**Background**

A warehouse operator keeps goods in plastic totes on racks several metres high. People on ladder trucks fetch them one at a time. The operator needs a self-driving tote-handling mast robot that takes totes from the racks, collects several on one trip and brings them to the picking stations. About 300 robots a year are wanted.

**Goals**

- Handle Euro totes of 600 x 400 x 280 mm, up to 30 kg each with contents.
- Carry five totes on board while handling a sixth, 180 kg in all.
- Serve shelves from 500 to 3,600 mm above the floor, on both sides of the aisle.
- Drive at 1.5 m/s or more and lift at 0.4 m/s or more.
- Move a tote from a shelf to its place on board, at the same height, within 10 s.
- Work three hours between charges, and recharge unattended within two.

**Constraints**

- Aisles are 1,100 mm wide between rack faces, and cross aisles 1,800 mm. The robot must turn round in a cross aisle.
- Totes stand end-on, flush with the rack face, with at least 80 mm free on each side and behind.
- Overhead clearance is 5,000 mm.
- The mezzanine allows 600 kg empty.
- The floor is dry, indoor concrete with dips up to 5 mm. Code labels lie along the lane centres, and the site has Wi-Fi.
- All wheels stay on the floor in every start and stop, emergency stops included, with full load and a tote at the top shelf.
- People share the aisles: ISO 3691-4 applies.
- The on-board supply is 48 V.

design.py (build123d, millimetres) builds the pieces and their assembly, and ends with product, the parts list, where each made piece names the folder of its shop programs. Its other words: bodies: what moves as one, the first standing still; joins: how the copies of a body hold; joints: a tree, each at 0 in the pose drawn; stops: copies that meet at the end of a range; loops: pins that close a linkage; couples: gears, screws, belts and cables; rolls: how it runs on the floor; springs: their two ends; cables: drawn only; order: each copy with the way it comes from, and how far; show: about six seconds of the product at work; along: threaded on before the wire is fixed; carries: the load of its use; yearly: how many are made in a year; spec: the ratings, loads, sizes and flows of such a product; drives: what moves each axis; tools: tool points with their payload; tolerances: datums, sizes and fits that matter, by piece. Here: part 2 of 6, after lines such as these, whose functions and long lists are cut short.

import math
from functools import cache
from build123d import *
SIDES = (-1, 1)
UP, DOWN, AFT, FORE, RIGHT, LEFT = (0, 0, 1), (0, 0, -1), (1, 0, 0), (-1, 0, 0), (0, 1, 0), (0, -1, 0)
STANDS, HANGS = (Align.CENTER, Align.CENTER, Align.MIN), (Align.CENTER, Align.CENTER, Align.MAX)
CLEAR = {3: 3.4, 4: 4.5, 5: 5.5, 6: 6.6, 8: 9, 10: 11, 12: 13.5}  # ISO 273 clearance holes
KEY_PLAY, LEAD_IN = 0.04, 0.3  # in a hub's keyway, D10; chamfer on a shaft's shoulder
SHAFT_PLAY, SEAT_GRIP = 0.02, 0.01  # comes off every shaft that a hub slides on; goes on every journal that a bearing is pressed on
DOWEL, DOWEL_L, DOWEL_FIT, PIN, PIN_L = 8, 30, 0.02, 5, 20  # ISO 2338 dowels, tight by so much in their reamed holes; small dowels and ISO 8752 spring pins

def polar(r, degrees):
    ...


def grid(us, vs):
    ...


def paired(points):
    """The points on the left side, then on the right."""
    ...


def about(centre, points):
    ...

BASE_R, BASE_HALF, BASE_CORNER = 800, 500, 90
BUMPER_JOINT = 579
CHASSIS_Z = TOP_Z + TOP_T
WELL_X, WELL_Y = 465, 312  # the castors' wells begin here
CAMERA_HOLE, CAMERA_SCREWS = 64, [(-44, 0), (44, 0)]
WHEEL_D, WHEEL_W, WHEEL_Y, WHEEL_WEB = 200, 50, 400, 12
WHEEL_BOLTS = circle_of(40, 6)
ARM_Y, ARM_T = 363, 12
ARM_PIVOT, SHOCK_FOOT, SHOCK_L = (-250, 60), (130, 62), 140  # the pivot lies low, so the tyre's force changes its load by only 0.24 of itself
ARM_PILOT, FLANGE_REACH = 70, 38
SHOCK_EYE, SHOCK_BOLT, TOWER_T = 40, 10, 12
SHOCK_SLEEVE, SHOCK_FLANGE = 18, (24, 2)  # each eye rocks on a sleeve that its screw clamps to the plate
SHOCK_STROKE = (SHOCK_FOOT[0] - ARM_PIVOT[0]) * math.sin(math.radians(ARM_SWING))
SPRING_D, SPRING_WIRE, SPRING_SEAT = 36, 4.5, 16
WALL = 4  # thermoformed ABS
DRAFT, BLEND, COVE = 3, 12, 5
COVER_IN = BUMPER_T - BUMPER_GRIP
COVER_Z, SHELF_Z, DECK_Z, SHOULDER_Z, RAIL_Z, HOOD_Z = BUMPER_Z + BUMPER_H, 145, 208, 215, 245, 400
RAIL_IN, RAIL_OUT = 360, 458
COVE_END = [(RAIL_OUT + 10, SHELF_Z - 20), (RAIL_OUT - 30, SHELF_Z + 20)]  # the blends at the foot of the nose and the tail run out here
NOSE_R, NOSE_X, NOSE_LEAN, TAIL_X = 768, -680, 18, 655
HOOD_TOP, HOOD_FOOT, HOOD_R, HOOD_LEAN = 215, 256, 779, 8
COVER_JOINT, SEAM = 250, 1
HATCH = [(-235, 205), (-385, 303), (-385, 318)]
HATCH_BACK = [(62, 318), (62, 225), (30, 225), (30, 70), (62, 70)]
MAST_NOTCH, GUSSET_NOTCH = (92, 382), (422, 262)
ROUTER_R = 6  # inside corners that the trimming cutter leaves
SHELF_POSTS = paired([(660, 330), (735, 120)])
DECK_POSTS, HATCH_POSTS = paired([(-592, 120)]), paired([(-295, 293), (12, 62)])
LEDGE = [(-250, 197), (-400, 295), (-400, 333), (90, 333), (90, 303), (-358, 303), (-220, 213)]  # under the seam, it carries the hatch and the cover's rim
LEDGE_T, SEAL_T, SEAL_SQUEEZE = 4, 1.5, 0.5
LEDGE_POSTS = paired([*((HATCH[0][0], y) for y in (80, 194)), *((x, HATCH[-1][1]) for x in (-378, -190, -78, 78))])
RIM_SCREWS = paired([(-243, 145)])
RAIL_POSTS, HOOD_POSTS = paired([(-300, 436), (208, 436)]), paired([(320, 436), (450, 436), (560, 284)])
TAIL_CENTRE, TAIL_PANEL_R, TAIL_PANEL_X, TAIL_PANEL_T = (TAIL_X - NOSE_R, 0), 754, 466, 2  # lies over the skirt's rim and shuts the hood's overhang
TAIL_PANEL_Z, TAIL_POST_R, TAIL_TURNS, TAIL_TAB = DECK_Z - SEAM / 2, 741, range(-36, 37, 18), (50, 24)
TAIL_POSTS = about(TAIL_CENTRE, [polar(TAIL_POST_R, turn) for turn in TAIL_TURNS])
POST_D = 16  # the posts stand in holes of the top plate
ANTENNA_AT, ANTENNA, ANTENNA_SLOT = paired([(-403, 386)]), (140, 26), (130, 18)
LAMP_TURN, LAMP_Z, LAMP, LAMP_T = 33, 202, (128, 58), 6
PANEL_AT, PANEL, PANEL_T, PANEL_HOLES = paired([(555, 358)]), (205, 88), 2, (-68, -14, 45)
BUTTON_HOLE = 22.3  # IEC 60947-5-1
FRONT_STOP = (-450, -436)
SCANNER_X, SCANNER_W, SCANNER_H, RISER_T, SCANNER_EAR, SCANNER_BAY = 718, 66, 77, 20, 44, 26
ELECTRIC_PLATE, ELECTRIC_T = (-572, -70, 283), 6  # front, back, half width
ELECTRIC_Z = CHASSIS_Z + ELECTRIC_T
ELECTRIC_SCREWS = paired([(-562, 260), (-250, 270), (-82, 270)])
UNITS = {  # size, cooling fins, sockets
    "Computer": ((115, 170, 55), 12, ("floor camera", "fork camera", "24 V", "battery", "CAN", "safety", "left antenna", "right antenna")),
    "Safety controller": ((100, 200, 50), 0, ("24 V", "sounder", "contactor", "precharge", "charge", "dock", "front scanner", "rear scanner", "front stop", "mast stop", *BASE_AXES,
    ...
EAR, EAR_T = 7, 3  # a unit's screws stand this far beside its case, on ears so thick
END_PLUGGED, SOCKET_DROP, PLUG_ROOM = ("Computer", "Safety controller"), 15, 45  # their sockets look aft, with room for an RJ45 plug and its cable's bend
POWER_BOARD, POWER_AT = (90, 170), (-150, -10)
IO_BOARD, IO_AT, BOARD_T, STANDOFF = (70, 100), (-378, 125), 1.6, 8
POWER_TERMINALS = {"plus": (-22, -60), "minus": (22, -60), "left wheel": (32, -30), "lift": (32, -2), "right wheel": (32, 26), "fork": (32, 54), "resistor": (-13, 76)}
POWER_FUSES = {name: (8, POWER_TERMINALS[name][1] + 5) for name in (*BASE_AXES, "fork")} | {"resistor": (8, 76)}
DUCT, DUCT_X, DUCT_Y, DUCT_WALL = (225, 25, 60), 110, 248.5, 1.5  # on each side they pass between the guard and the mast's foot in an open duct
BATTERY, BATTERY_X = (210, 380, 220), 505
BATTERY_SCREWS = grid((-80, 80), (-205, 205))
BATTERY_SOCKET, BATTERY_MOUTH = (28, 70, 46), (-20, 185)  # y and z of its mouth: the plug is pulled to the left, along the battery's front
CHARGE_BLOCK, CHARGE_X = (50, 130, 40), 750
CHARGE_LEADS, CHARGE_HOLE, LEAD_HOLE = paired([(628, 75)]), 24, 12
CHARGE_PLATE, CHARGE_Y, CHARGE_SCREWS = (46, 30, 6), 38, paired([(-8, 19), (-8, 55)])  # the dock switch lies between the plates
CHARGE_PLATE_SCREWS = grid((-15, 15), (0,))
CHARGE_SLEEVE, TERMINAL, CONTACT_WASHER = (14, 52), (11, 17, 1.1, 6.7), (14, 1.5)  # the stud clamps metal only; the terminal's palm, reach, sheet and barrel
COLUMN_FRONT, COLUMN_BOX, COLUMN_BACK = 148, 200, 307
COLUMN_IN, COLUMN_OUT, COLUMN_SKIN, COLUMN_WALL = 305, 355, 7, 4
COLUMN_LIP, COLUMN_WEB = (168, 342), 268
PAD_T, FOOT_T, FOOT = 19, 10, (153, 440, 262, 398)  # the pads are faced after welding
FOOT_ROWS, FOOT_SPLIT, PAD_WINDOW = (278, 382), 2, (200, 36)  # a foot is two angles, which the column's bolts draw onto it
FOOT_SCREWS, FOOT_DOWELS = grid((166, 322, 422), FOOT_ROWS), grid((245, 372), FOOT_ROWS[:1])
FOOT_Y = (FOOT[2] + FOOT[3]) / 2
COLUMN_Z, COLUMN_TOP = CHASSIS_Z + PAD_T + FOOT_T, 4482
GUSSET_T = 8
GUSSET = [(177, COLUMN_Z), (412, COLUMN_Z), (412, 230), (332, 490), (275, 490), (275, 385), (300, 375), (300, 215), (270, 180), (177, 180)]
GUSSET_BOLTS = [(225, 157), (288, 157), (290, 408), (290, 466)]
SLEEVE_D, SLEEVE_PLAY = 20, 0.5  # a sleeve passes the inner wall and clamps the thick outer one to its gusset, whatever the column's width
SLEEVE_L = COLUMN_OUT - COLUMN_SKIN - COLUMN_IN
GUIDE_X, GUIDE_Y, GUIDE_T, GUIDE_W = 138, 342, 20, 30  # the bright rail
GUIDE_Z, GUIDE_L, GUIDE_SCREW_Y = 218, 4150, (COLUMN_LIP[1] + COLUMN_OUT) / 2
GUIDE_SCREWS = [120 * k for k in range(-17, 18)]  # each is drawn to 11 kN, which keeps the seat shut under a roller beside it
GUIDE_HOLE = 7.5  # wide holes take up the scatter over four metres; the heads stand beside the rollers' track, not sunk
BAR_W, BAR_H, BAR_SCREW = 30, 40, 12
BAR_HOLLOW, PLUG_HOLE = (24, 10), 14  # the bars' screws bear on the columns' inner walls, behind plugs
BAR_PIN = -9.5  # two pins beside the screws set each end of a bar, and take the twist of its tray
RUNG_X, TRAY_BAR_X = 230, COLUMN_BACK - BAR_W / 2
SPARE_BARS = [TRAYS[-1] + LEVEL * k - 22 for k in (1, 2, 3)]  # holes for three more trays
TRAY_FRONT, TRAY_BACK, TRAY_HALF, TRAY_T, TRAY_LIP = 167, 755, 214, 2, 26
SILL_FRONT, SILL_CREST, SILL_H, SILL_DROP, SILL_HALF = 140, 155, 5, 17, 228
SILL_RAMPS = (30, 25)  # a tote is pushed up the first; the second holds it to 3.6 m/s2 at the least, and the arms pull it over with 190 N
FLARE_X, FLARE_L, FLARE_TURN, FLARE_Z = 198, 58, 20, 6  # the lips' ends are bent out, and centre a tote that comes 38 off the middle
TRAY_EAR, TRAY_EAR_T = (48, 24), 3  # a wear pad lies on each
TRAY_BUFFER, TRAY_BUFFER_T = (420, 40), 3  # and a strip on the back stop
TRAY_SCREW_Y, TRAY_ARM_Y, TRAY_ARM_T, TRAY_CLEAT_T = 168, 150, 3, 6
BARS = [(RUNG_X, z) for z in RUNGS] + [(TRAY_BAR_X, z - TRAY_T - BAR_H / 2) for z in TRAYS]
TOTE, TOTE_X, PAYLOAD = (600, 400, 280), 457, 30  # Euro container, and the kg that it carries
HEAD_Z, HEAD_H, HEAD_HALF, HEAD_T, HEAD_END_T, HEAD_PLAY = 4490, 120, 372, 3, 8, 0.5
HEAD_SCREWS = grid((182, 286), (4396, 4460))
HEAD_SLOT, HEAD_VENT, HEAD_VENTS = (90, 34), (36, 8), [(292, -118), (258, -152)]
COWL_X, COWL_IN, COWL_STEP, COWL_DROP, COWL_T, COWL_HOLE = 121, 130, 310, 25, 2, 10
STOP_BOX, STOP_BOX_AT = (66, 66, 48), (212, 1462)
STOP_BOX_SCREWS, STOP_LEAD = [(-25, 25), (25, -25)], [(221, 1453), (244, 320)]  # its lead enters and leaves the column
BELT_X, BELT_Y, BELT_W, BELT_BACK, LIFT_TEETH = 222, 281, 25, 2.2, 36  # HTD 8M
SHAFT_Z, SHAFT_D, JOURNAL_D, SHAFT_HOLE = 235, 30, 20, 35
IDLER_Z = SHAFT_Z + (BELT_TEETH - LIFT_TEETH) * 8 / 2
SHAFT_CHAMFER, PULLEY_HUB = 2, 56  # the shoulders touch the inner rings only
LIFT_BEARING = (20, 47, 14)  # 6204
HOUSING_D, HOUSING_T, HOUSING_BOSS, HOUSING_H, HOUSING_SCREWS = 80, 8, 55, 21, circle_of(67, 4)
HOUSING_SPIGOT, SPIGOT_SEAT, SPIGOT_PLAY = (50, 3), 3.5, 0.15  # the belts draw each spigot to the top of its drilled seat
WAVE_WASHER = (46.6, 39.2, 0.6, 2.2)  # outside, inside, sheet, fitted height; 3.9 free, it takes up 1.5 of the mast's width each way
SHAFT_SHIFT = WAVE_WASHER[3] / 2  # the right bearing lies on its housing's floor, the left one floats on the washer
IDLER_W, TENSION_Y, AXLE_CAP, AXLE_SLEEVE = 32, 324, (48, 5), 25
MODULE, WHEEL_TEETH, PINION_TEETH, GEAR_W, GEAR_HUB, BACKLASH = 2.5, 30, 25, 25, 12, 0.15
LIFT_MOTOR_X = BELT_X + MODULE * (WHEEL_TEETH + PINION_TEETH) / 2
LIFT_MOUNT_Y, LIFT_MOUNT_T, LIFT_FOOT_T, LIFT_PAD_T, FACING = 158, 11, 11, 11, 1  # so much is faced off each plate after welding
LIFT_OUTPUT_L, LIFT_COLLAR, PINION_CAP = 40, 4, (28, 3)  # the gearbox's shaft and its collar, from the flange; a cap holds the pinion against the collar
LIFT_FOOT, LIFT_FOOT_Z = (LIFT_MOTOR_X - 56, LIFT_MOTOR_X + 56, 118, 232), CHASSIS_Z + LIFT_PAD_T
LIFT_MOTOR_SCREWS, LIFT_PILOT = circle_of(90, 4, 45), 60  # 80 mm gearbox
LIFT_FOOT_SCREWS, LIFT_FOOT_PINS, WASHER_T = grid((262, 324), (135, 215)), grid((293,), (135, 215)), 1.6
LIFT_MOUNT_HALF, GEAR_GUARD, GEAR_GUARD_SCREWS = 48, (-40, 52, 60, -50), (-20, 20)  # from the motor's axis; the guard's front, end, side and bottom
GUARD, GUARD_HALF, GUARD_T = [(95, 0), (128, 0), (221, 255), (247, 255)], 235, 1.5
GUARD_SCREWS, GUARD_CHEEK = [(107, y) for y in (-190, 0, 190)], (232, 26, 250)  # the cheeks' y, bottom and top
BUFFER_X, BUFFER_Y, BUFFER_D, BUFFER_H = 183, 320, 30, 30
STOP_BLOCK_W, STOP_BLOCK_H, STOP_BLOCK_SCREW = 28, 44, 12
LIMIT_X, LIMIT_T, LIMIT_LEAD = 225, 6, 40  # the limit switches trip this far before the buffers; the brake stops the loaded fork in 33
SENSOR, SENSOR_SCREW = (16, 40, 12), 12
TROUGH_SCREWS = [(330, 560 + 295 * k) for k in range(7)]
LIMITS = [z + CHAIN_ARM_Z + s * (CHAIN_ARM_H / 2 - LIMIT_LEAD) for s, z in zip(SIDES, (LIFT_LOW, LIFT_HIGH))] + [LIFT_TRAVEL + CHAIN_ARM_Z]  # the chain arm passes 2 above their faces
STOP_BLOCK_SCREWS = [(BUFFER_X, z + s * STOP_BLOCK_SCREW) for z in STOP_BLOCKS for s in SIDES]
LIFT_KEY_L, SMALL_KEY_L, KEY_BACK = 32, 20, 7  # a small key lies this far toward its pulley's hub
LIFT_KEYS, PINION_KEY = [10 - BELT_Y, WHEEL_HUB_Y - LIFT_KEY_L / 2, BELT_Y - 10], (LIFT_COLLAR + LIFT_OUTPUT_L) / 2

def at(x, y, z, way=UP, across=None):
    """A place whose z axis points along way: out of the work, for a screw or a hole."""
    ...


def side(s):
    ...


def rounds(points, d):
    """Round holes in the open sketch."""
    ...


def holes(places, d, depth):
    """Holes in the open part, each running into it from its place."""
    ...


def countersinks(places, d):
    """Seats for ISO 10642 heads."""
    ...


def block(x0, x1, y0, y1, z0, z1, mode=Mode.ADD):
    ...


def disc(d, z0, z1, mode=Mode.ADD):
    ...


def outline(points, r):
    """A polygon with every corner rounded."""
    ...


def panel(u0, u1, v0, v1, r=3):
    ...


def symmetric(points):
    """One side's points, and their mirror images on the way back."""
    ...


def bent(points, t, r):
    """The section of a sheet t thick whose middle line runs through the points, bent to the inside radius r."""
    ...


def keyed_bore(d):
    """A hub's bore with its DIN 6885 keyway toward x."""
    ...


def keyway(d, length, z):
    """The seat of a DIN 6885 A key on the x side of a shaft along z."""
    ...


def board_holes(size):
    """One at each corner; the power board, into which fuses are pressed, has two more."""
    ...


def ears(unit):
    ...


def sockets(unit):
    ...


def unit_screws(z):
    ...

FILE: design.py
def make_wheel_hub():
    inner = WHEEL_Y - WHEEL_W / 2 - (ARM_Y - ARM_T / 2 + FLANGE_REACH)
    with BuildPart() as hub:
        disc(WHEEL_D - 36, inner, inner + WHEEL_W)
        disc(WHEEL_D - 54, inner, 0, Mode.SUBTRACT)
        disc(WHEEL_D - 54, WHEEL_WEB, inner + WHEEL_W, Mode.SUBTRACT)
        holes([at(0, 0, WHEEL_WEB)], 25, WHEEL_WEB)
        holes([at(x, y, WHEEL_WEB) for x, y in WHEEL_BOLTS], CLEAR[6], WHEEL_WEB)
    return hub.part


def make_tyre():
    with BuildPart() as tyre:
        Cylinder(WHEEL_D / 2, WHEEL_W)
        fillet(tyre.edges().filter_by(GeomType.CIRCLE), 5)
        Hole(WHEEL_D / 2 - 18)
    return tyre.part


def make_shock_sleeve():
    with BuildPart() as sleeve:
        disc(SHOCK_SLEEVE - 3 * SHAFT_PLAY, 0, SHOCK_EYE)
        chamfer(sleeve.edges().group_by(Axis.Z)[0], LEAD_IN)
        disc(SHOCK_FLANGE[0], SHOCK_EYE, SHOCK_EYE + SHOCK_FLANGE[1])
        Hole((SHOCK_BOLT + 0.5) / 2)
    return sleeve.part


def shock_eye(z):
    with Locations(at(0, 0, z, RIGHT)):
        Cylinder(SHOCK_SLEEVE / 2 + 4, SHOCK_EYE - 0.4)
        Cylinder(SHOCK_SLEEVE / 2, SHOCK_EYE, mode=Mode.SUBTRACT)


def make_shock_body():
    piston = SHOCK_L / 2 + 5
    with BuildPart() as body:
        disc(19, piston - SHOCK_STROKE - 9, SHOCK_L - 6)
        disc(SPRING_D, SHOCK_L - SPRING_SEAT, SHOCK_L - SPRING_SEAT + 4)
        shock_eye(SHOCK_L)
        disc(15.1, piston - SHOCK_STROKE - 4, piston + SHOCK_STROKE + 4, Mode.SUBTRACT)
        disc(8.1, 0, piston, Mode.SUBTRACT)
    return body.part


def make_shock_rod():
    piston = SHOCK_L / 2 + 5
    with BuildPart() as rod:
        disc(8, 6, piston)
        disc(15, piston - 4, piston + 4)
        disc(SPRING_D, SPRING_SEAT - 4, SPRING_SEAT)
        shock_eye(0)
    return rod.part


def make_shock_spring():
    with BuildPart() as spring:  # seventeen turns, drawn as the sleeve that they fill
        disc(SPRING_D, 0, SHOCK_L - 2 * SPRING_SEAT)
        Hole(SPRING_D / 2 - SPRING_WIRE)
    return spring.part


# ---------------------------------------------------------------- base covers
# Each skin is the cover's outside at t = 0, and its forming tool at t = WALL.

SKIN_Z = 90  # the tools run down to here


def leaning(x, r, z, lean, t, low=SKIN_Z, high=450):
    """An upright cone about x with the radius r at the height z."""
    slope, r = math.tan(math.radians(lean)), r - t / math.cos(math.radians(lean))
    return Solid.make_cone(r + (z - low) * slope, r - (high - z) * slope, high - low, Plane((x, 0, low), x_dir=RIGHT))


def lengthwise(section, x0, x1, t):
    """A prism along x through a section of y and z."""
    with BuildPart() as prism:
        with BuildSketch(Plane.YZ.offset(x0)):
            Polygon(*section, align=None)
            if t:
                offset(amount=-t, kind=Kind.INTERSECTION)
        extrude(amount=x1 - x0)
    return prism.part


def blended(solid, r, cut_x, low=SKIN_Z):
    """Rounds every edge but those of the bottom and of the end that is trimmed off."""
    return solid.solid().fillet(r, [e for e in solid.edges() if e.bounding_box().max.Z > low + 1 and max(abs(v.X - cut_x) for v in e.vertices()) > 0.01])


def flank(z):
    return BASE_HALF - COVER_IN - (z - COVER_Z) * math.tan(math.radians(DRAFT))


def across(points):
    return [*points, *((-y, z) for y, z in reversed(points))]


def shelf_skin(t, cut_x, end_x):
    low = SKIN_Z - 20
    tub = lengthwise(across([(flank(low), low), (flank(SHELF_Z), SHELF_Z)]), cut_x, end_x, t) & leaning(0, BASE_R - COVER_IN, COVER_Z, DRAFT, t)
    corners = [e for e in tub.edges() if e.bounding_box().size.Z > 20 and abs(e.center().X) > WELL_X]
    tub = tub.solid().fillet(BASE_CORNER - COVER_IN - t, corners)
    return tub.fillet(BLEND + 4 - t, [e for e in tub.edges().group_by(Axis.Z)[-1] if abs(e.center().X - cut_x) > 0.01])


def front_skin(t):
    cut_x, low = COVER_JOINT + 40, SKIN_Z - 20
    nose = leaning(NOSE_X + NOSE_R, NOSE_R, SHELF_Z, NOSE_LEAN, t, low=SKIN_Z + 20)
    rail = [(flank(low), low), (flank(SHOULDER_Z), SHOULDER_Z), (RAIL_OUT, RAIL_Z), (RAIL_IN, RAIL_Z), (RAIL_IN - RAIL_Z + low, low)]
    foot = leaning(NOSE_X + NOSE_R, NOSE_R + COVE, SHELF_Z, 45 + NOSE_LEAN / 2, t, low=SHELF_Z - 10, high=SHELF_Z + 10)
    with BuildPart() as skin:
        add(shelf_skin(t, cut_x, -BASE_R))
        add(blended(lengthwise(across([(RAIL_IN + 40, low), (RAIL_IN + 40, DECK_Z)]), cut_x, -BASE_R, t) & nose, BLEND - t, cut_x, SKIN_Z + 20))
        for s in SIDES:
            add(blended(lengthwise([(s * y, z) for y, z in rail], cut_x, -BASE_R, t) & nose, BLEND - t, cut_x, SKIN_Z + 20))
        add(lengthwise(across(COVE_END), -COVER_JOINT, -BASE_R, t) & foot)
    return skin.part


def rear_skin(t):
    cut_x, low, high = COVER_JOINT - 40, SKIN_Z - 20, DECK_Z + 25
    tail = leaning(TAIL_X - NOSE_R, NOSE_R, SHELF_Z, DRAFT, t, low=SKIN_Z + 20)
    foot = leaning(TAIL_X - NOSE_R, NOSE_R + COVE, SHELF_Z, 45, t, low=SHELF_Z - 10, high=SHELF_Z + 10)
    with BuildPart() as skin:
        add(shelf_skin(t, cut_x, BASE_R))
        add(blended(lengthwise(across([(flank(low), low), (flank(high), high)]), cut_x, BASE_R, t) & tail, BLEND - t, cut_x, SKIN_Z + 20))
        add(lengthwise(across(COVE_END), COVER_JOINT, BASE_R, t) & foot)
    return skin.part


def hood_skin(t):
    cut_x, low = COVER_JOINT - 40, DECK_Z - 40
    with BuildPart() as skin:
        with BuildSketch(Plane.YZ.offset(cut_x)) as section:
            Polygon(*across([(flank(low), low), (flank(SHOULDER_Z), SHOULDER_Z), (RAIL_OUT, RAIL_Z), (HOOD_FOOT, RAIL_Z), (HOOD_TOP, HOOD_Z)]), align=None)
            if t:
                offset(amount=-t, kind=Kind.INTERSECTION)
            fillet([v for v in section.vertices() if v.Y > DECK_Z and (abs(v.X) > RAIL_IN or v.Y > RAIL_Z + 1)], BLEND - t)
            fillet([v for v in section.vertices() if abs(v.X) < RAIL_IN and v.Y < RAIL_Z + 1], COVE + t)
        extrude(amount=BASE_R - cut_x)
        add(leaning(0, HOOD_R, RAIL_Z, HOOD_LEAN, t, low=low + 10), mode=Mode.INTERSECT)
        fillet(skin.faces().filter_by(GeomType.CONE)[0].edges().filter_by_position(Axis.Z, low + 11, HOOD_Z + 1), BLEND - 1 - t)
    return skin.part


def deck_opening():
    """What the router takes out of the front cover for the hatch and the mast."""
    (x, y), beyond = MAST_NOTCH, COVER_JOINT + 15
    return outline(symmetric([*HATCH, (x, HATCH[-1][1]), (x, y), (beyond, y)]), ROUTER_R)


def scanner_opening(s, bay=0):
    half = SCANNER_W / 2 + 4
    return panel(s * SCANNER_X - half, s * SCANNER_X + half + bay, -half, half, ROUTER_R)


def antenna_opening(x, y):
    with BuildSketch() as slot:
        with Locations((x, y)):
            SlotOverall(*ANTENNA_SLOT)
    return slot.sketch


def gusset_opening(s):
    return panel(COVER_JOINT - 15, GUSSET_NOTCH[0], s * GUSSET_NOTCH[1], s * MAST_NOTCH[1], ROUTER_R)


def on_nose(turn):
    """The middle of a lamp's seat on the front wall, with z out of the wall."""
    r = NOSE_R - (LAMP_Z - SHELF_Z) * math.tan(math.radians(NOSE_LEAN))
    return Pos(NOSE_X + NOSE_R, 0, LAMP_Z) * Rot(0, 0, turn) * Pos(-r, 0, 0) * Rot(0, NOSE_LEAN - 90, 0)


def make_front_cover():
    with BuildPart() as cover:
        add(front_skin(0))
        add(front_skin(WALL), mode=Mode.SUBTRACT)
        block(-BASE_R, COVER_JOINT, -BASE_R, BASE_R, COVER_Z, HOOD_Z, Mode.INTERSECT)
        with BuildSketch(Plane.XY.offset(COVER_Z)):
            add([deck_opening(), scanner_opening(-1, SCANNER_BAY), *(antenna_opening(*p) for p in ANTENNA_AT)])
        extrude(amount=RAIL_Z, mode=Mode.SUBTRACT)
        holes([at(-x, y, SHELF_Z) for x, y in SHELF_POSTS] + [at(x, y, DECK_Z) for x, y in DECK_POSTS + RIM_SCREWS] + [at(x, y, RAIL_Z) for x, y in RAIL_POSTS], CLEAR[6], WALL + 1)
        holes([at(*FRONT_STOP, RAIL_Z)], BUTTON_HOLE, WALL + 1)
        holes([on_nose(s * LAMP_TURN) * Pos(0, 0, 1) for s in SIDES], 10, WALL + 2)  # the lamps' leads
    return cover.part


def make_rear_skirt():
    with BuildPart() as cover:
        add(rear_skin(0))
        add(rear_skin(WALL), mode=Mode.SUBTRACT)
        block(COVER_JOINT + SEAM, BASE_R, -BASE_R, BASE_R, COVER_Z, DECK_Z - SEAM, Mode.INTERSECT)
        with BuildSketch(Plane.XY.offset(COVER_Z)):
            add(scanner_opening(1))
        extrude(amount=RAIL_Z, mode=Mode.SUBTRACT)
        holes([at(x, y, SHELF_Z) for x, y in SHELF_POSTS], CLEAR[6], WALL + 1)
    return cover.part


def make_hood():
    with BuildPart() as cover:
        add(hood_skin(0))
        add(hood_skin(WALL), mode=Mode.SUBTRACT)
        block(COVER_JOINT + SEAM, BASE_R, -BASE_R, BASE_R, DECK_Z, HOOD_Z + 1, Mode.INTERSECT)
        with BuildSketch(Plane.XY.offset(DECK_Z)):
            add([gusset_opening(s) for s in SIDES])
        extrude(amount=RAIL_Z, mode=Mode.SUBTRACT)
        holes([at(x, y, RAIL_Z) for x, y in HOOD_POSTS], CLEAR[6], WALL + 1)
        holes([at(x + u, y, RAIL_Z) for x, y in PANEL_AT for u in PANEL_HOLES], BUTTON_HOLE, WALL + 1)
    return cover.part


def make_deck_hatch():
    with BuildPart() as hatch:
        with BuildSketch():
            add(outline(symmetric([*HATCH, *HATCH_BACK]), ROUTER_R + 1))
            offset(amount=-SEAM - 0.5)
            rounds(HATCH_POSTS, CLEAR[6])
        extrude(amount=WALL)
    return hatch.part


def ledge_plan():
    with BuildSketch() as plan:
        add(outline(symmetric(LEDGE), 3))
        rounds(RIM_SCREWS, 5)
    return plan.sketch


def make_hatch_ledge():
    seats = [at(x, y, 0) for x, y in LEDGE_POSTS]
    with BuildPart() as ledge:
        extrude(ledge_plan(), amount=LEDGE_T, dir=DOWN)
        holes(seats, CLEAR[4], LEDGE_T)
        countersinks(seats, 4)
    return ledge.part


def make_hatch_seal():
    with BuildPart() as seal:  # its butted lengths are drawn as one
        extrude(ledge_plan(), amount=SEAL_T, dir=UP)
    return seal.part


def make_tail_panel():
    top = TAIL_PANEL_Z + TAIL_PANEL_T
    half = flank(top) - WALL - SEAM
    with BuildPart() as sheet:
        with BuildSketch() as shape:
            Circle(HOOD_R + (RAIL_Z - top) * math.tan(math.radians(HOOD_LEAN)) - WALL - SEAM)
            add(panel(TAIL_PANEL_X, BASE_R, -half, half, 1), mode=Mode.INTERSECT)
            fillet([v for v in shape.vertices() if v.X > BUMPER_JOINT and abs(v.Y) > 1], BLEND)
            with Locations(TAIL_CENTRE):
                Circle(TAIL_PANEL_R, mode=Mode.SUBTRACT)
            for turn in TAIL_TURNS:
                with Locations(*about(TAIL_CENTRE, [polar(TAIL_PANEL_R, turn)])):
                    SlotOverall(*TAIL_TAB, rotation=turn)
            rounds(TAIL_POSTS, CLEAR[6])
        extrude(amount=TAIL_PANEL_T)
    return sheet.part


def make_control_panel():
    with BuildPart() as plate:
        with BuildSketch():
            SlotOverall(*PANEL)
            rounds([(u, 0) for u in PANEL_HOLES], BUTTON_HOLE)
        extrude(amount=PANEL_T)
    return plate.part


def make_lamp():
    seat = on_nose(0).inverse()
    with BuildPart() as lamp:
        with BuildSketch(Plane.XY.offset(-10)):
            SlotOverall(*LAMP, rotation=90)
        extrude(amount=20 + LAMP_T)
        add(leaning(NOSE_X + NOSE_R, NOSE_R, SHELF_Z, NOSE_LEAN, -LAMP_T).moved(seat), mode=Mode.INTERSECT)
        add(leaning(NOSE_X + NOSE_R, NOSE_R, SHELF_Z, NOSE_LEAN, 0).moved(seat), mode=Mode.SUBTRACT)
        block(-1, 1, 8 - LAMP[0] / 2, LAMP[0] / 2 - 8, LAMP_T - 3, LAMP_T + 1, Mode.SUBTRACT)  # between the two light bars
    return lamp.part


def make_antenna():
    with BuildPart() as antenna:
        with BuildSketch():
            SlotOverall(*ANTENNA)
        extrude(amount=2)
        chamfer(antenna.edges().group_by(Axis.Z)[-1], 1)
        with BuildSketch():
            SlotOverall(ANTENNA_SLOT[0] - 1, ANTENNA_SLOT[1] - 1)
        extrude(amount=-14)
    return antenna.part


def make_stop_button():
    with BuildPart() as body:
        disc(32, 0, 9)
        fillet(body.edges().group_by(Axis.Z)[-1], 2)
        disc(22, 0, -16)
        disc(20, -16, -30)  # two contacts
    return body.part


def make_stop_head():
    with BuildPart() as head:
        disc(40, 16, 32)
        fillet(head.edges().group_by(Axis.Z)[-1], 9)
        disc(18, 9, 16)
    return head.part


def make_push_button():
    with BuildPart() as button:
        disc(29, 0, 5)
        chamfer(button.edges().group_by(Axis.Z)[-1], 1.5)
        disc(19, 5, 6.5)
        disc(22, 0, -16)
        disc(20, -16, -26)
    return button.part


def make_button_nut():
    with BuildPart() as nut:
        with BuildSketch():
            RegularPolygon(14.5, 8)
            Circle(11, mode=Mode.SUBTRACT)
        extrude(amount=5)
    return nut.part


# ---------------------------------------------------------------- electrics in the base

def make_scanner_riser():
    with BuildPart() as riser:
        with BuildSketch():
            RectangleRounded(SCANNER_W, 2 * SCANNER_EAR + 22, 8)
            rounds([(0, s * SCANNER_EAR) for s in SIDES], CLEAR[5])
        extrude(amount=RISER_T)
    return riser.part


def make_scanner():
    with BuildPart() as scanner:
        with BuildSketch():
            RectangleRounded(SCANNER_W, SCANNER_W, 6)
        extrude(amount=SCANNER_H / 2)
        with BuildSketch():
            SlotOverall(2 * SCANNER_EAR + 16, 24, rotation=90)
            rounds([(0, s * SCANNER_EAR) for s in SIDES], CLEAR[5])
        extrude(amount=4)
        with Locations((0, 0, SCANNER_H / 2)):
            Cone(23, 27, SCANNER_H / 2 - 10, align=STANDS)  # the optic's window
        with BuildSketch(Plane.XY.offset(SCANNER_H - 10)):
            RectangleRounded(SCANNER_W, SCANNER_W, 18)
        extrude(amount=10)
        fillet(scanner.edges().group_by(Axis.Z)[-1], 3)
    return scanner.part


def make_floor_camera():
    with BuildPart() as camera:
        with BuildSketch():
            RectangleRounded(72, 72, 8)
        extrude(amount=42)
        with BuildSketch():
            SlotOverall(104, 22)
            rounds(CAMERA_SCREWS, CLEAR[5])
        extrude(amount=4)
        disc(CAMERA_HOLE - 4, 0, -8)  # ring light
        disc(26, -8, -18)  # lens
    return camera.part


def make_electronics_plate():
    with BuildPart() as plate:
        with BuildSketch():
            add(panel(*ELECTRIC_PLATE[:2], -ELECTRIC_PLATE[2], ELECTRIC_PLATE[2], 10))
            rounds(ELECTRIC_SCREWS, CLEAR[5])
            rounds([(x, y) for x, y in LEDGE_POSTS if abs(y) < ELECTRIC_PLATE[2]], POST_D + 12)  # round the posts and their welds
            rounds(unit_screws(ELECTRIC_Z), 4)
            rounds(about(POWER_AT, board_holes(POWER_BOARD)) + about(IO_AT, board_holes(IO_BOARD)), 3)
        extrude(amount=ELECTRIC_T)
    return plate.part


def make_unit(name):
    """A bought electric unit on two ears, with cooling fins and a row of keyed sockets on its top or its end."""
    (length, width, height), fins, names = UNITS[name]
    plug = min(18, width / (len(names) + 1))
    with BuildPart() as unit:
        with BuildSketch():
            RectangleRounded(length, width, 3)
        extrude(amount=height)
        with BuildSketch():
            SlotOverall(width + 4 * EAR, 2 * EAR + 4, rotation=90)
            rounds(ears(name), CLEAR[4])
        extrude(amount=EAR_T)
        if fins:
            with Locations((-length / 6, 0, height)):
                with GridLocations(0, width / (fins + 1), 1, fins):
                    Box(length * 0.6, width / (fins + 1) / 2, 12, mode=Mode.SUBTRACT)
        if name in END_PLUGGED:
            with Locations(*[(length / 2, y, height - SOCKET_DROP) for _, y in sockets(name).values()]):
                Box(16, plug - 2, 11, mode=Mode.SUBTRACT)
        else:
            with Locations(*[(x, y, height) for x, y in sockets(name).values()]):
                Box(14, plug, 8, align=STANDS)
                Box(11, plug - 2, 16, mode=Mode.SUBTRACT)
    return unit.part


def bare_board(size):
    with BuildPart() as board:
        with BuildSketch():
            RectangleRounded(*size, 2)
            rounds(board_holes(size), 3.2)
        extrude(amount=BOARD_T)
    return board.part


def make_power_board():
    with BuildPart() as board:
        add(bare_board(POWER_BOARD))
        holes([at(*POWER_TERMINALS[pole], BOARD_T) for pole in ("plus", "minus")], 5.3, BOARD_T)  # for the terminals' screws
        holes([at(*point, BOARD_T) for point in POWER_FUSES.values()], 2.4, BOARD_T)  # for the fuse holders' pegs
    return board.part


def make_io_board():
    return bare_board(IO_BOARD)


def make_battery():
    length, width, height = BATTERY
    with BuildPart() as pack:
        with BuildSketch():
            RectangleRounded(length, width, 8)
        extrude(amount=height)
        fillet(pack.edges().group_by(Axis.Z)[-1], 4)
        with BuildSketch():
            RectangleRounded(length - 20, width + 56, 6)
            rounds(BATTERY_SCREWS, CLEAR[6])
        extrude(amount=4)
        for s in SIDES:  # handles
            block(-55, 55, s * 140, s * 152, height, height + 26)
            block(-45, 45, s * 140, s * 152, height, height + 18, Mode.SUBTRACT)
        with Locations((-(length + BATTERY_SOCKET[0]) / 2, *BATTERY_MOUTH)):  # power and charge socket
            Box(*BATTERY_SOCKET, align=(Align.CENTER, Align.MIN, Align.CENTER))
            Box(BATTERY_SOCKET[0] - 6, 16, BATTERY_SOCKET[2] - 6, mode=Mode.SUBTRACT)
    return pack.part


def make_charge_block():
    length, width, height = CHARGE_BLOCK
    with BuildPart() as carrier:
        Box(length, width, height, align=STANDS)
        holes([at(x, y, 0, DOWN) for x, y in CHARGE_SCREWS], 6, 20)
        holes([at(length / 2, s * CHARGE_Y, height / 2, AFT) for s in SIDES], CHARGE_SLEEVE[0] + 0.5, length)
        holes([at(length / 2, s * CHARGE_Y + u, height / 2, AFT) for s in SIDES for u, _ in CHARGE_PLATE_SCREWS], 4, 17)
        holes([at(length / 2, 0, height / 2, AFT)], 6.6, length)  # the dock switch's lead, and its screws
        holes([at(length / 2, 0, height / 2 + s * SENSOR_SCREW, AFT) for s in SIDES], 3, 10)
    return carrier.part


def make_cable_duct():
    length, width, height = DUCT
    with BuildPart() as duct:  # without the slots in its walls
        block(0, length, -width / 2, width / 2, 0, height)
        block(0, length, DUCT_WALL - width / 2, width / 2 - DUCT_WALL, DUCT_WALL, height, Mode.SUBTRACT)
    return duct.part


def make_charge_plate():
    with BuildPart() as plate:
        with BuildSketch():
            RectangleRounded(*CHARGE_PLATE[:2], 4)
            rounds([(0, 0)], CLEAR[6])
            rounds(CHARGE_PLATE_SCREWS, CLEAR[4])
        extrude(amount=-CHARGE_PLATE[2])
        countersinks([at(0, 0, 0)], 6)
        countersinks([at(u, v, 0) for u, v in CHARGE_PLATE_SCREWS], 4)
    return plate.part


def make_charge_sleeve():
    """Carries the current from the plate's back through the block to the terminal."""
    with BuildPart() as sleeve:
        disc(CHARGE_SLEEVE[0], 0, CHARGE_SLEEVE[1])
        Hole(CLEAR[6] / 2)
    return sleeve.part


def make_charge_terminal():  # DIN 46234
    palm, reach, t, barrel = TERMINAL
    with BuildPart() as terminal:
        with BuildSketch():
            Circle(palm / 2)
            Rectangle(reach - 6, barrel - 1, align=(Align.MIN, Align.CENTER))
            rounds([(0, 0)], 6.5)
        extrude(amount=t)
        with Locations(at(reach, 0, barrel / 2 + 0.1, AFT)):
            Cylinder(barrel / 2, 8, align=HANGS)
            Cylinder(barrel / 2 - t, 8, align=HANGS, mode=Mode.SUBTRACT)
    return terminal.part


def make_contact_washer():  # DIN 6796, pressed flat
    with BuildPart() as washer:
        disc(CONTACT_WASHER[0], 0, CONTACT_WASHER[1])
        Hole(3.2)
    return washer.part


# ---------------------------------------------------------------- mast

def make_foot_plate():
    with BuildPart() as plate:
        with BuildSketch():
            add(panel(FOOT[0], FOOT[1], FOOT[2] - FOOT_Y, -FOOT_SPLIT / 2, 6))
            rounds([(x, y - FOOT_Y) for x, y in FOOT_SCREWS if y < FOOT_Y], CLEAR[12])
            rounds(about((0, -FOOT_Y), FOOT_DOWELS), DOWEL + 0.2)
        extrude(amount=FOOT_T / 2, both=True)
    return plate.part


def make_gusset():
    with BuildPart() as gusset:
        with BuildSketch(Plane.XZ) as shape:
            Polygon(*GUSSET, align=None)
            fillet([v for v in shape.vertices() if v.Y > COLUMN_Z + 1], 8)
            rounds(GUSSET_BOLTS, CLEAR[10])
        extrude(amount=GUSSET_T / 2, both=True)
    return gusset.part


def column_section(s):
    """A box at the back, and a channel in front of it in which the rollers run."""
    skin, (lip_x, lip_y) = COLUMN_OUT - COLUMN_SKIN, COLUMN_LIP
    edge = [(COLUMN_FRONT, COLUMN_OUT), (COLUMN_BACK, COLUMN_OUT), (COLUMN_BACK, COLUMN_IN), (COLUMN_BOX, COLUMN_IN), (COLUMN_BOX, skin), (lip_x, skin), (lip_x, lip_y), (COLUMN_FRONT, lip_y)]
    with BuildSketch() as section:
        add(outline([(x, s * y) for x, y in edge], 0.5))
        for x0, x1 in ((COLUMN_BOX, COLUMN_WEB + COLUMN_WALL / 2), (COLUMN_WEB - COLUMN_WALL / 2, COLUMN_BACK)):
            add(panel(x0 + COLUMN_WALL, x1 - COLUMN_WALL, s * (COLUMN_IN + COLUMN_WALL), s * skin, 2), mode=Mode.SUBTRACT)
    return section.sketch


BAR_SCREWS = [(x, z + s * BAR_SCREW) for x, z in BARS for s in SIDES]
BAR_PINS = about((BAR_PIN, 0), BAR_SCREWS)


def limit_screws():
    return [(LIMIT_X, z + v) for z in LIMITS for v in (-SENSOR_SCREW, SENSOR_SCREW)]

def column(s):
    width = COLUMN_OUT - COLUMN_IN
    face = lambda points: [at(x, s * COLUMN_OUT, z, side(s)) for x, z in points]
    bar_screws = face(BAR_SCREWS)
    block_seats = face(STOP_BLOCK_SCREWS)
    with BuildPart() as bar:
        with BuildSketch(Plane.XY.offset(COLUMN_Z)):
            add(column_section(s))
        extrude(amount=COLUMN_TOP - COLUMN_Z)
        holes(face([(BELT_X, SHAFT_Z), (BELT_X, IDLER_Z)]), SHAFT_HOLE, width)
        holes(face([(BELT_X, SHAFT_Z)]), HOUSING_SPIGOT[0], SPIGOT_SEAT)
        with Locations(at(BELT_X, s * (COLUMN_OUT - SPIGOT_SEAT), SHAFT_Z, side(s))):  # the seat ends in its drill's point
            Cone(SHAFT_HOLE / 2, HOUSING_SPIGOT[0] / 2, 0.3 * (HOUSING_SPIGOT[0] - SHAFT_HOLE), align=HANGS, mode=Mode.SUBTRACT)
        holes(face(GUSSET_BOLTS), CLEAR[10], width)
        holes([at(x, s * COLUMN_IN, z, side(-s)) for x, z in GUSSET_BOLTS], SLEEVE_D + SLEEVE_PLAY, COLUMN_WALL)
        holes(bar_screws, CLEAR[8], width)
        holes(bar_screws, PLUG_HOLE, COLUMN_SKIN)
        holes([at(x, s * COLUMN_IN, z, side(-s)) for x, z in BAR_PINS], PIN, COLUMN_WALL)
        holes(face([(TRAY_BAR_X, z + v) for z in SPARE_BARS for v in (-BAR_SCREW, BAR_SCREW)]), CLEAR[6], width)
        holes(block_seats, CLEAR[8], COLUMN_SKIN)
        countersinks(block_seats, 8)
        holes(face(about((BELT_X, SHAFT_Z), HOUSING_SCREWS) + HEAD_SCREWS), 6, COLUMN_SKIN)
        holes([at(COLUMN_FRONT, s * GUIDE_SCREW_Y, GUIDE_Z + GUIDE_L / 2 + z, FORE) for z in GUIDE_SCREWS], 6, 16)
        if s < 0:  # the stop button's box, and its lead down the inside
            holes(face(about(STOP_BOX_AT, STOP_BOX_SCREWS)), 4, COLUMN_SKIN)
            holes(face(STOP_LEAD[:1]), LEAD_HOLE, COLUMN_SKIN)
            holes([at(x, s * COLUMN_IN, z, side(-s)) for x, z in STOP_LEAD[1:]], LEAD_HOLE, COLUMN_WALL)
        else:  # limit switches, the chain's trough, and the way of a key to the pinion's screw
            holes(face([(LIFT_MOTOR_X, SHAFT_Z)]), PLUG_HOLE, width)
            holes(face(limit_screws()), 3, COLUMN_SKIN)
            holes([at(COLUMN_BACK, y, z, AFT) for y, z in TROUGH_SCREWS], 4, COLUMN_WALL)
    return bar.part


def make_left_column():
    return column(-1)


def make_right_column():
    return column(1)


def make_column_sleeve():
    with BuildPart() as sleeve:
        disc(SLEEVE_D, 0, SLEEVE_L)
        Hole(CLEAR[10] / 2)
    return sleeve.part


def make_column_plug():
    with BuildPart() as plug:
        disc(PLUG_HOLE + 3, 0, 1)
        disc(PLUG_HOLE + 0.4, 0, -COLUMN_SKIN)
        disc(PLUG_HOLE - 4, 0, -COLUMN_SKIN, Mode.SUBTRACT)
    return plug.part


def make_guide_rail():
    seats = [at(-GUIDE_T / 2, GUIDE_SCREW_Y - GUIDE_Y, z, FORE) for z in GUIDE_SCREWS]
    with BuildPart() as rail:
        with BuildSketch():
            RectangleRounded(GUIDE_T, GUIDE_W, 1)
        extrude(amount=GUIDE_L / 2, both=True)
        holes(seats, GUIDE_HOLE, GUIDE_T)
    return rail.part


def bar_section():
    with BuildSketch() as section:
        RectangleRounded(BAR_W, BAR_H, 4)
        RectangleRounded(*BAR_HOLLOW, 3, mode=Mode.SUBTRACT)
    return section.sketch


def make_rung():
    with BuildPart() as bar:
        with BuildSketch(Plane.XZ):
            add(bar_section())
        extrude(amount=COLUMN_IN, both=True)
        holes([at(0, s * COLUMN_IN, v, side(s)) for s in SIDES for v in (-BAR_SCREW, BAR_SCREW)], 8, 22)
        holes([at(BAR_PIN, s * COLUMN_IN, v, side(s)) for s in SIDES for v in (-BAR_SCREW, BAR_SCREW)], PIN, PIN_L - COLUMN_WALL + 1)
    return bar.part


def make_tray_bar():
    with BuildPart() as bar:
        add(make_rung())
        holes([at(BAR_W / 2, s * TRAY_SCREW_Y, BAR_SCREW, AFT) for s in SIDES], 6, 18)
    return bar.part


def make_tray():
    t, half, (run, out) = TRAY_T, TRAY_HALF - TRAY_T / 2, polar(FLARE_L, FLARE_TURN)
    root = FLARE_X + 4 * t
    with BuildPart() as tray:
        with BuildSketch(Plane.YZ.offset(root)):  # floor and side lips
            add(bent([(-half, TRAY_LIP), (-half, -t / 2), (half, -t / 2), (half, TRAY_LIP)], t, t))
        extrude(amount=TRAY_BACK - 3 * t - root)
        with BuildSketch(Plane.XY.offset(FLARE_Z)):  # the lips' lead-in
            for s in SIDES:
                add(bent([(root, s * half), (FLARE_X, s * half), (FLARE_X - run, s * (half + out))], t, t))
        extrude(amount=TRAY_LIP - FLARE_Z, dir=UP)
        with BuildSketch(Plane.XZ):  # front apron and back stop
            add(bent([(TRAY_FRONT + t / 2, -TRAY_LIP), (TRAY_FRONT + t / 2, -t / 2), (TRAY_BACK - t / 2, -t / 2), (TRAY_BACK - t / 2, TRAY_LIP + 8)], t, t))
        extrude(amount=TRAY_HALF - 3 * t, both=True)
    return tray.part


def make_tray_cleat():
    """Screwed to the back of the bar, so that no head stands in the tote's way."""
    with BuildPart() as cleat:
        with BuildSketch(Plane.YZ):
            add(panel(-TRAY_SCREW_Y - 12, TRAY_SCREW_Y + 12, 2 - BAR_H, 0, 1.5))
            rounds([(s * TRAY_SCREW_Y, BAR_SCREW - BAR_H / 2) for s in SIDES], CLEAR[6])
        extrude(amount=TRAY_CLEAT_T)
    return cleat.part


def make_tray_arm():
    length = TRAY_BACK - COLUMN_BACK - TRAY_CLEAT_T - 15
    with BuildPart() as arm:
        with BuildSketch(Plane.XZ):
            add(outline([(0, 0), (length, 0), (length, -10), (30, 2 - BAR_H), (0, 2 - BAR_H)], 1.5))
        extrude(amount=TRAY_ARM_T / 2, both=True)
    return arm.part


def sill_section():
    toe, heel = (SILL_H - abs(x - SILL_CREST) * math.tan(math.radians(a)) for x, a in zip((SILL_FRONT, TRAY_FRONT), SILL_RAMPS))
    with BuildSketch() as section:
        add(outline([(SILL_FRONT, -SILL_DROP), (TRAY_FRONT, -SILL_DROP), (TRAY_FRONT, heel), (SILL_CREST, SILL_H), (SILL_FRONT, toe)], 0.5))
        add(panel(SILL_FRONT + 4, TRAY_FRONT - 4, 4 - SILL_DROP, toe - 2, 2), mode=Mode.SUBTRACT)
    return section.sketch


def make_tray_edge():
    """A sill with a ramp on each side: it leads a tote in, and keeps it from sliding out when the robot brakes."""
    with BuildPart() as edge:
        with BuildSketch(Plane.XZ):
            add(sill_section())
        extrude(amount=SILL_HALF, both=True)
    return edge.part


def wear_pad(size, t):
    with BuildPart() as pad:
        with BuildSketch():
            RectangleRounded(*size, 4)
        extrude(amount=t)
    return pad.part


def make_tray_ear():
    return wear_pad(TRAY_EAR, TRAY_EAR_T)


def make_tray_buffer():
    return wear_pad(TRAY_BUFFER, TRAY_BUFFER_T)


def make_tote():
    length, width, height = TOTE
    body, taper = (length - 34, width - 34), -1
    with BuildPart() as ribs:
        for x in (-262, -225, -100, 0, 100, 225, 262):
            block(x - 2, x + 2, -width / 2, width / 2, 0, height - 6)
        for y in (-160, -122, 122, 160):
            block(-length / 2, length / 2, y - 2, y + 2, 0, height - 6)
        block(-length / 2, length / 2, -width / 2, width / 2, 0, 12)  # stacking foot
        block(-length / 2, length / 2, -width / 2, width / 2, height - 30, height - 26)
        for x in (-180, -140, -50, 50, 140, 180):  # short ribs under the rim
            block(x - 1.5, x + 1.5, -width / 2, width / 2, height - 28, height - 6)
        for y in (-75, -25, 25, 75):
            block(-length / 2, length / 2, y - 1.5, y + 1.5, height - 28, height - 6)
        for x, y in grid((-1, 1), (-1, 1)):  # corner posts
            block(x * 262, x * length / 2, y * 160, y * width / 2, 0, 150)
        with BuildSketch():
            RectangleRounded(length - 20, width - 20, 20)
        extrude(amount=height, taper=-2, mode=Mode.INTERSECT)
    with BuildPart() as tote:
        with BuildSketch():
            RectangleRounded(*body, 12)
        extrude(amount=height, taper=taper)
        with BuildSketch(Plane.XY.offset(height)):  # rim
            RectangleRounded(length, width, 16)
        extrude(amount=-12)
        for s in SIDES:  # label holders
            block(s * 280, s * 289, -80, 80, 45, 105)
            block(s * 286.5, s * 290, -72, 72, 53, 105, Mode.SUBTRACT)
        with BuildSketch(Plane.XY.offset(3)):
            RectangleRounded(body[0] - 5, body[1] - 5, 10)
        extrude(amount=height, taper=taper, mode=Mode.SUBTRACT)
        add(ribs.part)
        with BuildSketch(Plane.XY.offset(3)):  # the ribs stand a little proud inside too
            RectangleRounded(body[0] - 12, body[1] - 12, 7)
        extrude(amount=height, taper=taper, mode=Mode.SUBTRACT)
    return tote.part


HEAD_FRONT, HEAD_BACK = COLUMN_FRONT - HEAD_PLAY - HEAD_T, COLUMN_BACK + HEAD_PLAY + HEAD_T


def make_head_beam():
    front, back, t = HEAD_FRONT + HEAD_T / 2, HEAD_BACK - HEAD_T / 2, HEAD_T
    with BuildPart() as beam:
        with BuildSketch(Plane.XZ):
            add(bent([(front, -HEAD_H), (front, -t / 2), (back, -t / 2), (back, -HEAD_H)], t, t))
        extrude(amount=HEAD_HALF, both=True)
        with BuildSketch():
            with Locations(*paired([(BELT_X, BELT_Y)])):
                RectangleRounded(*HEAD_SLOT, 4)
            with Locations(*HEAD_VENTS):
                SlotOverall(*HEAD_VENT, rotation=90)
        extrude(amount=-t, mode=Mode.SUBTRACT)
        holes([at(x, y, 0) for x, y in paired([(BELT_X, TENSION_Y)])], CLEAR[8], t)
    return beam.part


def make_head_end():
    with BuildPart() as plate:
        with BuildSketch(Plane.XZ):
            add(panel(HEAD_FRONT + HEAD_T, HEAD_BACK - HEAD_T, -HEAD_H, -HEAD_T, 4))
            rounds([(BELT_X, IDLER_Z - HEAD_Z)], 20)  # the axle's screw moves here as the belts are tightened
            rounds([(x, z - HEAD_Z) for x, z in HEAD_SCREWS], CLEAR[6])
        extrude(amount=HEAD_END_T / 2, both=True)
    return plate.part


def make_head_pad():
    """Rests on a column's end, and carries the pull of the belts' tension screw into it."""
    with BuildPart() as pad:
        with BuildSketch():
            add(panel(COLUMN_FRONT + 4, COLUMN_BACK - 4, COLUMN_IN - TENSION_Y, COLUMN_OUT - TENSION_Y - 2))
            rounds([(BELT_X, 0)], CLEAR[8])
        extrude(amount=HEAD_Z - HEAD_T - COLUMN_TOP)
    return pad.part


def make_right_cowl():
    t, low = COWL_T, -HEAD_H - COWL_DROP
    x = COWL_X + t / 2
    with BuildPart() as cowl:
        with BuildSketch(Plane.XY.offset(-HEAD_H)):  # face and inner cheek; the outer end is open
            add(bent([(HEAD_FRONT, COWL_IN), (x, COWL_IN), (x, HEAD_HALF)], t, t))
        extrude(amount=HEAD_H - 3 * t)
        with BuildSketch(Plane.XZ.offset(-COWL_IN - 3 * t)):  # lid
            add(bent([(x, -HEAD_H), (x, -t / 2), (HEAD_FRONT, -t / 2)], t, t))
        extrude(amount=-(HEAD_HALF - COWL_IN - 3 * t))
        with BuildSketch(Plane.YZ.offset(COWL_X)):  # apron in front of the idler
            add(panel(COWL_IN + 3 * t, COWL_STEP, low, 20 - HEAD_H, 6))
            rounds([(COWL_STEP - 2 * COWL_HOLE, low + COWL_DROP / 2)], COWL_HOLE)
        extrude(amount=t)
    return cowl.part


def make_left_cowl():
    with BuildPart() as cowl:
        add(make_right_cowl())
        mirror(about=Plane.XZ, mode=Mode.REPLACE)
    return cowl.part


def make_stop_box():
    length, width, height = STOP_BOX
    with BuildPart() as box:
        with BuildSketch():
            RectangleRounded(length, width, 6)
        extrude(amount=height)
        fillet(box.edges().group_by(Axis.Z)[-1], 3)
        disc(44, 0, height - 4, Mode.SUBTRACT)
        holes([at(0, 0, height)], 22, 4)
        holes([at(u, v, height) for u, v in STOP_BOX_SCREWS], CLEAR[4], height)
        holes([at(u, v, height) for u, v in STOP_BOX_SCREWS], 8, height - 14)
    return box.part


def make_guard():
    with BuildPart() as guard:
        with BuildSketch(Plane.XZ):
            add(bent([(x, z + GUARD_T / 2) for x, z in GUARD], GUARD_T, 2))
        extrude(amount=GUARD_HALF, both=True)
        holes([at(x, y, GUARD_T) for x, y in GUARD_SCREWS], CLEAR[5], GUARD_T)
    return guard.part


def make_guard_cheek():
    (x0, _), (x1, rise), (back, _) = GUARD[1:]
    (_, low, high), lean = GUARD_CHEEK, math.atan2(x1 - x0, rise)
    under = lambda z: (x0 + (z - GUARD_T / 2) * math.tan(lean) + GUARD_T / 2 / math.cos(lean), z)
    with BuildPart() as cheek:
        with BuildSketch(Plane.XZ):
            add(outline([under(low), (back, low), (back, high), under(high)], 2))
            with Locations((back, SHAFT_Z - CHASSIS_Z)):
                SlotCenterToCenter(2 * (back - BELT_X), SHAFT_D + 8, mode=Mode.SUBTRACT)
        extrude(amount=GUARD_T / 2, both=True)
    return cheek.part


def make_stop_block():
    with BuildPart() as stop:
        block(-STOP_BLOCK_W / 2, STOP_BLOCK_W / 2, 0, 42, -STOP_BLOCK_H / 2, STOP_BLOCK_H / 2)
        holes([at(0, 0, s * STOP_BLOCK_SCREW, LEFT) for s in SIDES], 8, 21)
        holes([at(0, COLUMN_OUT - COLUMN_SKIN - BUFFER_Y, STOP_BLOCK_H / 2)], 8, STOP_BLOCK_H)
    return stop.part


def make_sensor(height, screw, head):
    with BuildPart() as sensor:
        with BuildSketch():
            RectangleRounded(*SENSOR[:2], 2)
        extrude(amount=height)
        with Locations(*[(0, s * SENSOR_SCREW, height) for s in SIDES]):
            CounterBoreHole(CLEAR[screw] / 2, screw + 0.2, head)
    return sensor.part


# ---------------------------------------------------------------- lift drive

LIFT_SHOULDER = COLUMN_OUT + 1
IDLER_OUT = BELT_Y + IDLER_W / 2
IDLER_IN, AXLE_END = IDLER_OUT - IDLER_W, COLUMN_OUT + HEAD_PLAY
HOUSING_SEAT = LIFT_SHOULDER + SHAFT_SHIFT + LIFT_BEARING[2] - COLUMN_OUT


def stepped_shaft(d, shoulder, journal, end, lead_in):
    with BuildPart() as shaft:
        Cylinder(d / 2, 2 * shoulder)
        chamfer(shaft.edges().filter_by(GeomType.CIRCLE), lead_in)
        Cylinder((journal + SEAT_GRIP) / 2, 2 * end)
        chamfer([e for e in shaft.edges().filter_by(GeomType.CIRCLE) if abs(e.arc_center.Z) > end - 0.1], 0.5)
    return shaft.part


def make_lift_shaft():
    with BuildPart() as shaft:
        add(stepped_shaft(SHAFT_D - SHAFT_PLAY, LIFT_SHOULDER, JOURNAL_D, LIFT_SHOULDER + LIFT_BEARING[2], SHAFT_CHAMFER))
        add([keyway(SHAFT_D, LIFT_KEY_L, y - SHAFT_SHIFT) for y in LIFT_KEYS], mode=Mode.SUBTRACT)
    return shaft.part


def make_bearing_housing():
    spigot_d, spigot_l = HOUSING_SPIGOT
    with BuildPart() as housing:
        disc(HOUSING_D, 0, HOUSING_T)
        disc(HOUSING_BOSS, 0, HOUSING_H)
        chamfer(housing.edges().group_by(Axis.Z)[-1], 1)
        disc(spigot_d - SPIGOT_PLAY, -spigot_l, 0)
        disc(LIFT_BEARING[1], -spigot_l, HOUSING_SEAT, Mode.SUBTRACT)
        chamfer(housing.edges().group_by(Axis.Z)[0], LEAD_IN)
        disc(LIFT_BEARING[1] - 8, 0, HOUSING_H - 3, Mode.SUBTRACT)
        holes([at(x, y, HOUSING_T) for x, y in HOUSING_SCREWS], CLEAR[6], HOUSING_T)
    return housing.part


def make_wave_washer():
    outside, inside, t, height = WAVE_WASHER
    wave = lambda d: Edge.make_spline([(*polar(d / 2, a), (height - t) * math.cos(math.radians(1.5 * a)) ** 2) for a in range(0, 360, 10)], periodic=True)
    with BuildPart() as washer:
        extrude(Face.make_surface_from_curves(wave(inside), wave(outside)), amount=t, dir=UP)
    return washer.part


def spur_gear(teeth, bore):
    """Involute teeth, 20 degrees, on a keyed hub; one tooth points along x."""
    r, pressure = MODULE * teeth / 2, math.radians(20)
    base, root, tip = r * math.cos(pressure), r - 1.25 * MODULE, r + MODULE
    involute = lambda a: math.tan(a) - a
    half = lambda q: math.degrees((math.pi * MODULE / 2 - BACKLASH) / (2 * r) + involute(pressure) - involute(math.acos(min(base / q, 1))))
    radii = [root, *(base + (tip - base) * f for f in (0.02, 0.15, 0.4, 0.7, 1))]
    with BuildPart() as gear:
        with BuildSketch(Plane.XY.offset(GEAR_HUB)):
            with BuildLine():
                for k in range(teeth):
                    a, b = 360 * k / teeth, 360 * (k + 1) / teeth
                    for s in SIDES:
                        Spline(*[polar(q, a + s * half(q)) for q in radii])
                    ThreePointArc(polar(tip, a - half(tip)), polar(tip, a), polar(tip, a + half(tip)))
                    ThreePointArc(polar(root, a + half(root)), polar(root, (a + b) / 2), polar(root, b - half(root)))
            make_face()
        extrude(amount=GEAR_W)
        disc(bore + 24, 0, GEAR_HUB)
        extrude(keyed_bore(bore), amount=GEAR_HUB + GEAR_W, mode=Mode.SUBTRACT)
    return gear.part


def make_lift_wheel():
    with BuildPart() as wheel:
        add(spur_gear(WHEEL_TEETH, SHAFT_D))
        holes([at(SHAFT_D / 2 + 12, 0, GEAR_HUB / 2, AFT)], 6, 12)  # a set screw over the key
    return wheel.part


def make_lift_pinion():
    return spur_gear(PINION_TEETH, JOURNAL_D)


def make_pinion_cap():
    with BuildPart() as cap:
        disc(PINION_CAP[0], 0, PINION_CAP[1])
        Hole(CLEAR[6] / 2)
    return cap.part


def mount_blank():
    rise, half = SHAFT_Z - LIFT_FOOT_Z - LIFT_FOOT_T, LIFT_MOUNT_HALF
    with BuildPart() as mount:
        with BuildSketch(Plane.XZ.offset(FACING)) as shape:
            Polygon((-half, -rise), (half, -rise), (half, half), (-half, half), align=None)
            fillet(shape.vertices().group_by(Axis.Y)[-1], 12)
            rounds([(0, 0)], LIFT_PILOT)
            rounds(LIFT_MOTOR_SCREWS, CLEAR[6])
        extrude(amount=-LIFT_MOUNT_T - FACING)
        holes([at(x, LIFT_MOUNT_T / 2, half) for x in GEAR_GUARD_SCREWS], 4, 13)
    return mount.part


def make_motor_mount():
    half = LIFT_MOUNT_HALF
    with BuildPart() as mount:
        add(mount_blank())
        block(-half, half, -FACING, 0, -half, half, Mode.SUBTRACT)  # the gearbox's seat, square to the foot
    return mount.part


def drive_guard(sizes, seat, screws, screw_y, end_low):
    """A lid that lies on a motor's mount at the height seat, with its side and one end bent down."""
    (front, end, out, low), t = sizes, GUARD_T
    top = seat + t / 2
    with BuildPart() as guard:
        with BuildSketch(Plane.YZ.offset(front)):
            add(bent([(0, top), (out - t / 2, top), (out - t / 2, low)], t, t))
        extrude(amount=end - front - 3 * t)
        with BuildSketch(Plane.XZ):
            add(bent([(front, top), (end - t / 2, top), (end - t / 2, end_low)], t, t))
        extrude(amount=3 * t - out)
        holes([at(x, screw_y, seat + t) for x in screws], CLEAR[4], t)
    return guard.part


def make_gear_guard():
    return drive_guard(GEAR_GUARD, LIFT_MOUNT_HALF, GEAR_GUARD_SCREWS, LIFT_MOUNT_T / 2, GEAR_GUARD[3])


def make_motor_foot():
    with BuildPart() as foot:
        with BuildSketch():
            add(panel(*LIFT_FOOT, 10))
            with Locations(*LIFT_FOOT_SCREWS):  # slots set the backlash
                SlotCenterToCenter(4, CLEAR[8] + 1, mode=Mode.SUBTRACT)
            rounds(LIFT_FOOT_PINS, PIN - DOWEL_FIT)  # drilled and reamed together with the pad once the backlash is set
        extrude(amount=LIFT_FOOT_T)
    return foot.part


def gearbox_face(size, pilot, screws, d, shaft):
    """The output end of a bought gearbox: square flange, pilot, tapped holes, and the room of its shaft."""
    with BuildPart() as face:
        with BuildSketch():
            RectangleRounded(size, size, 5)
        extrude(amount=-28)
        disc(pilot - 2 * SHAFT_PLAY, 0, 3)
        holes([at(0, 0, 3)], shaft + 0.1, 25)
        disc(shaft + 6.1, -22, -14, Mode.SUBTRACT)
        holes([at(x, y, 0) for x, y in screws], d, 2.5 * d)
    return face.part
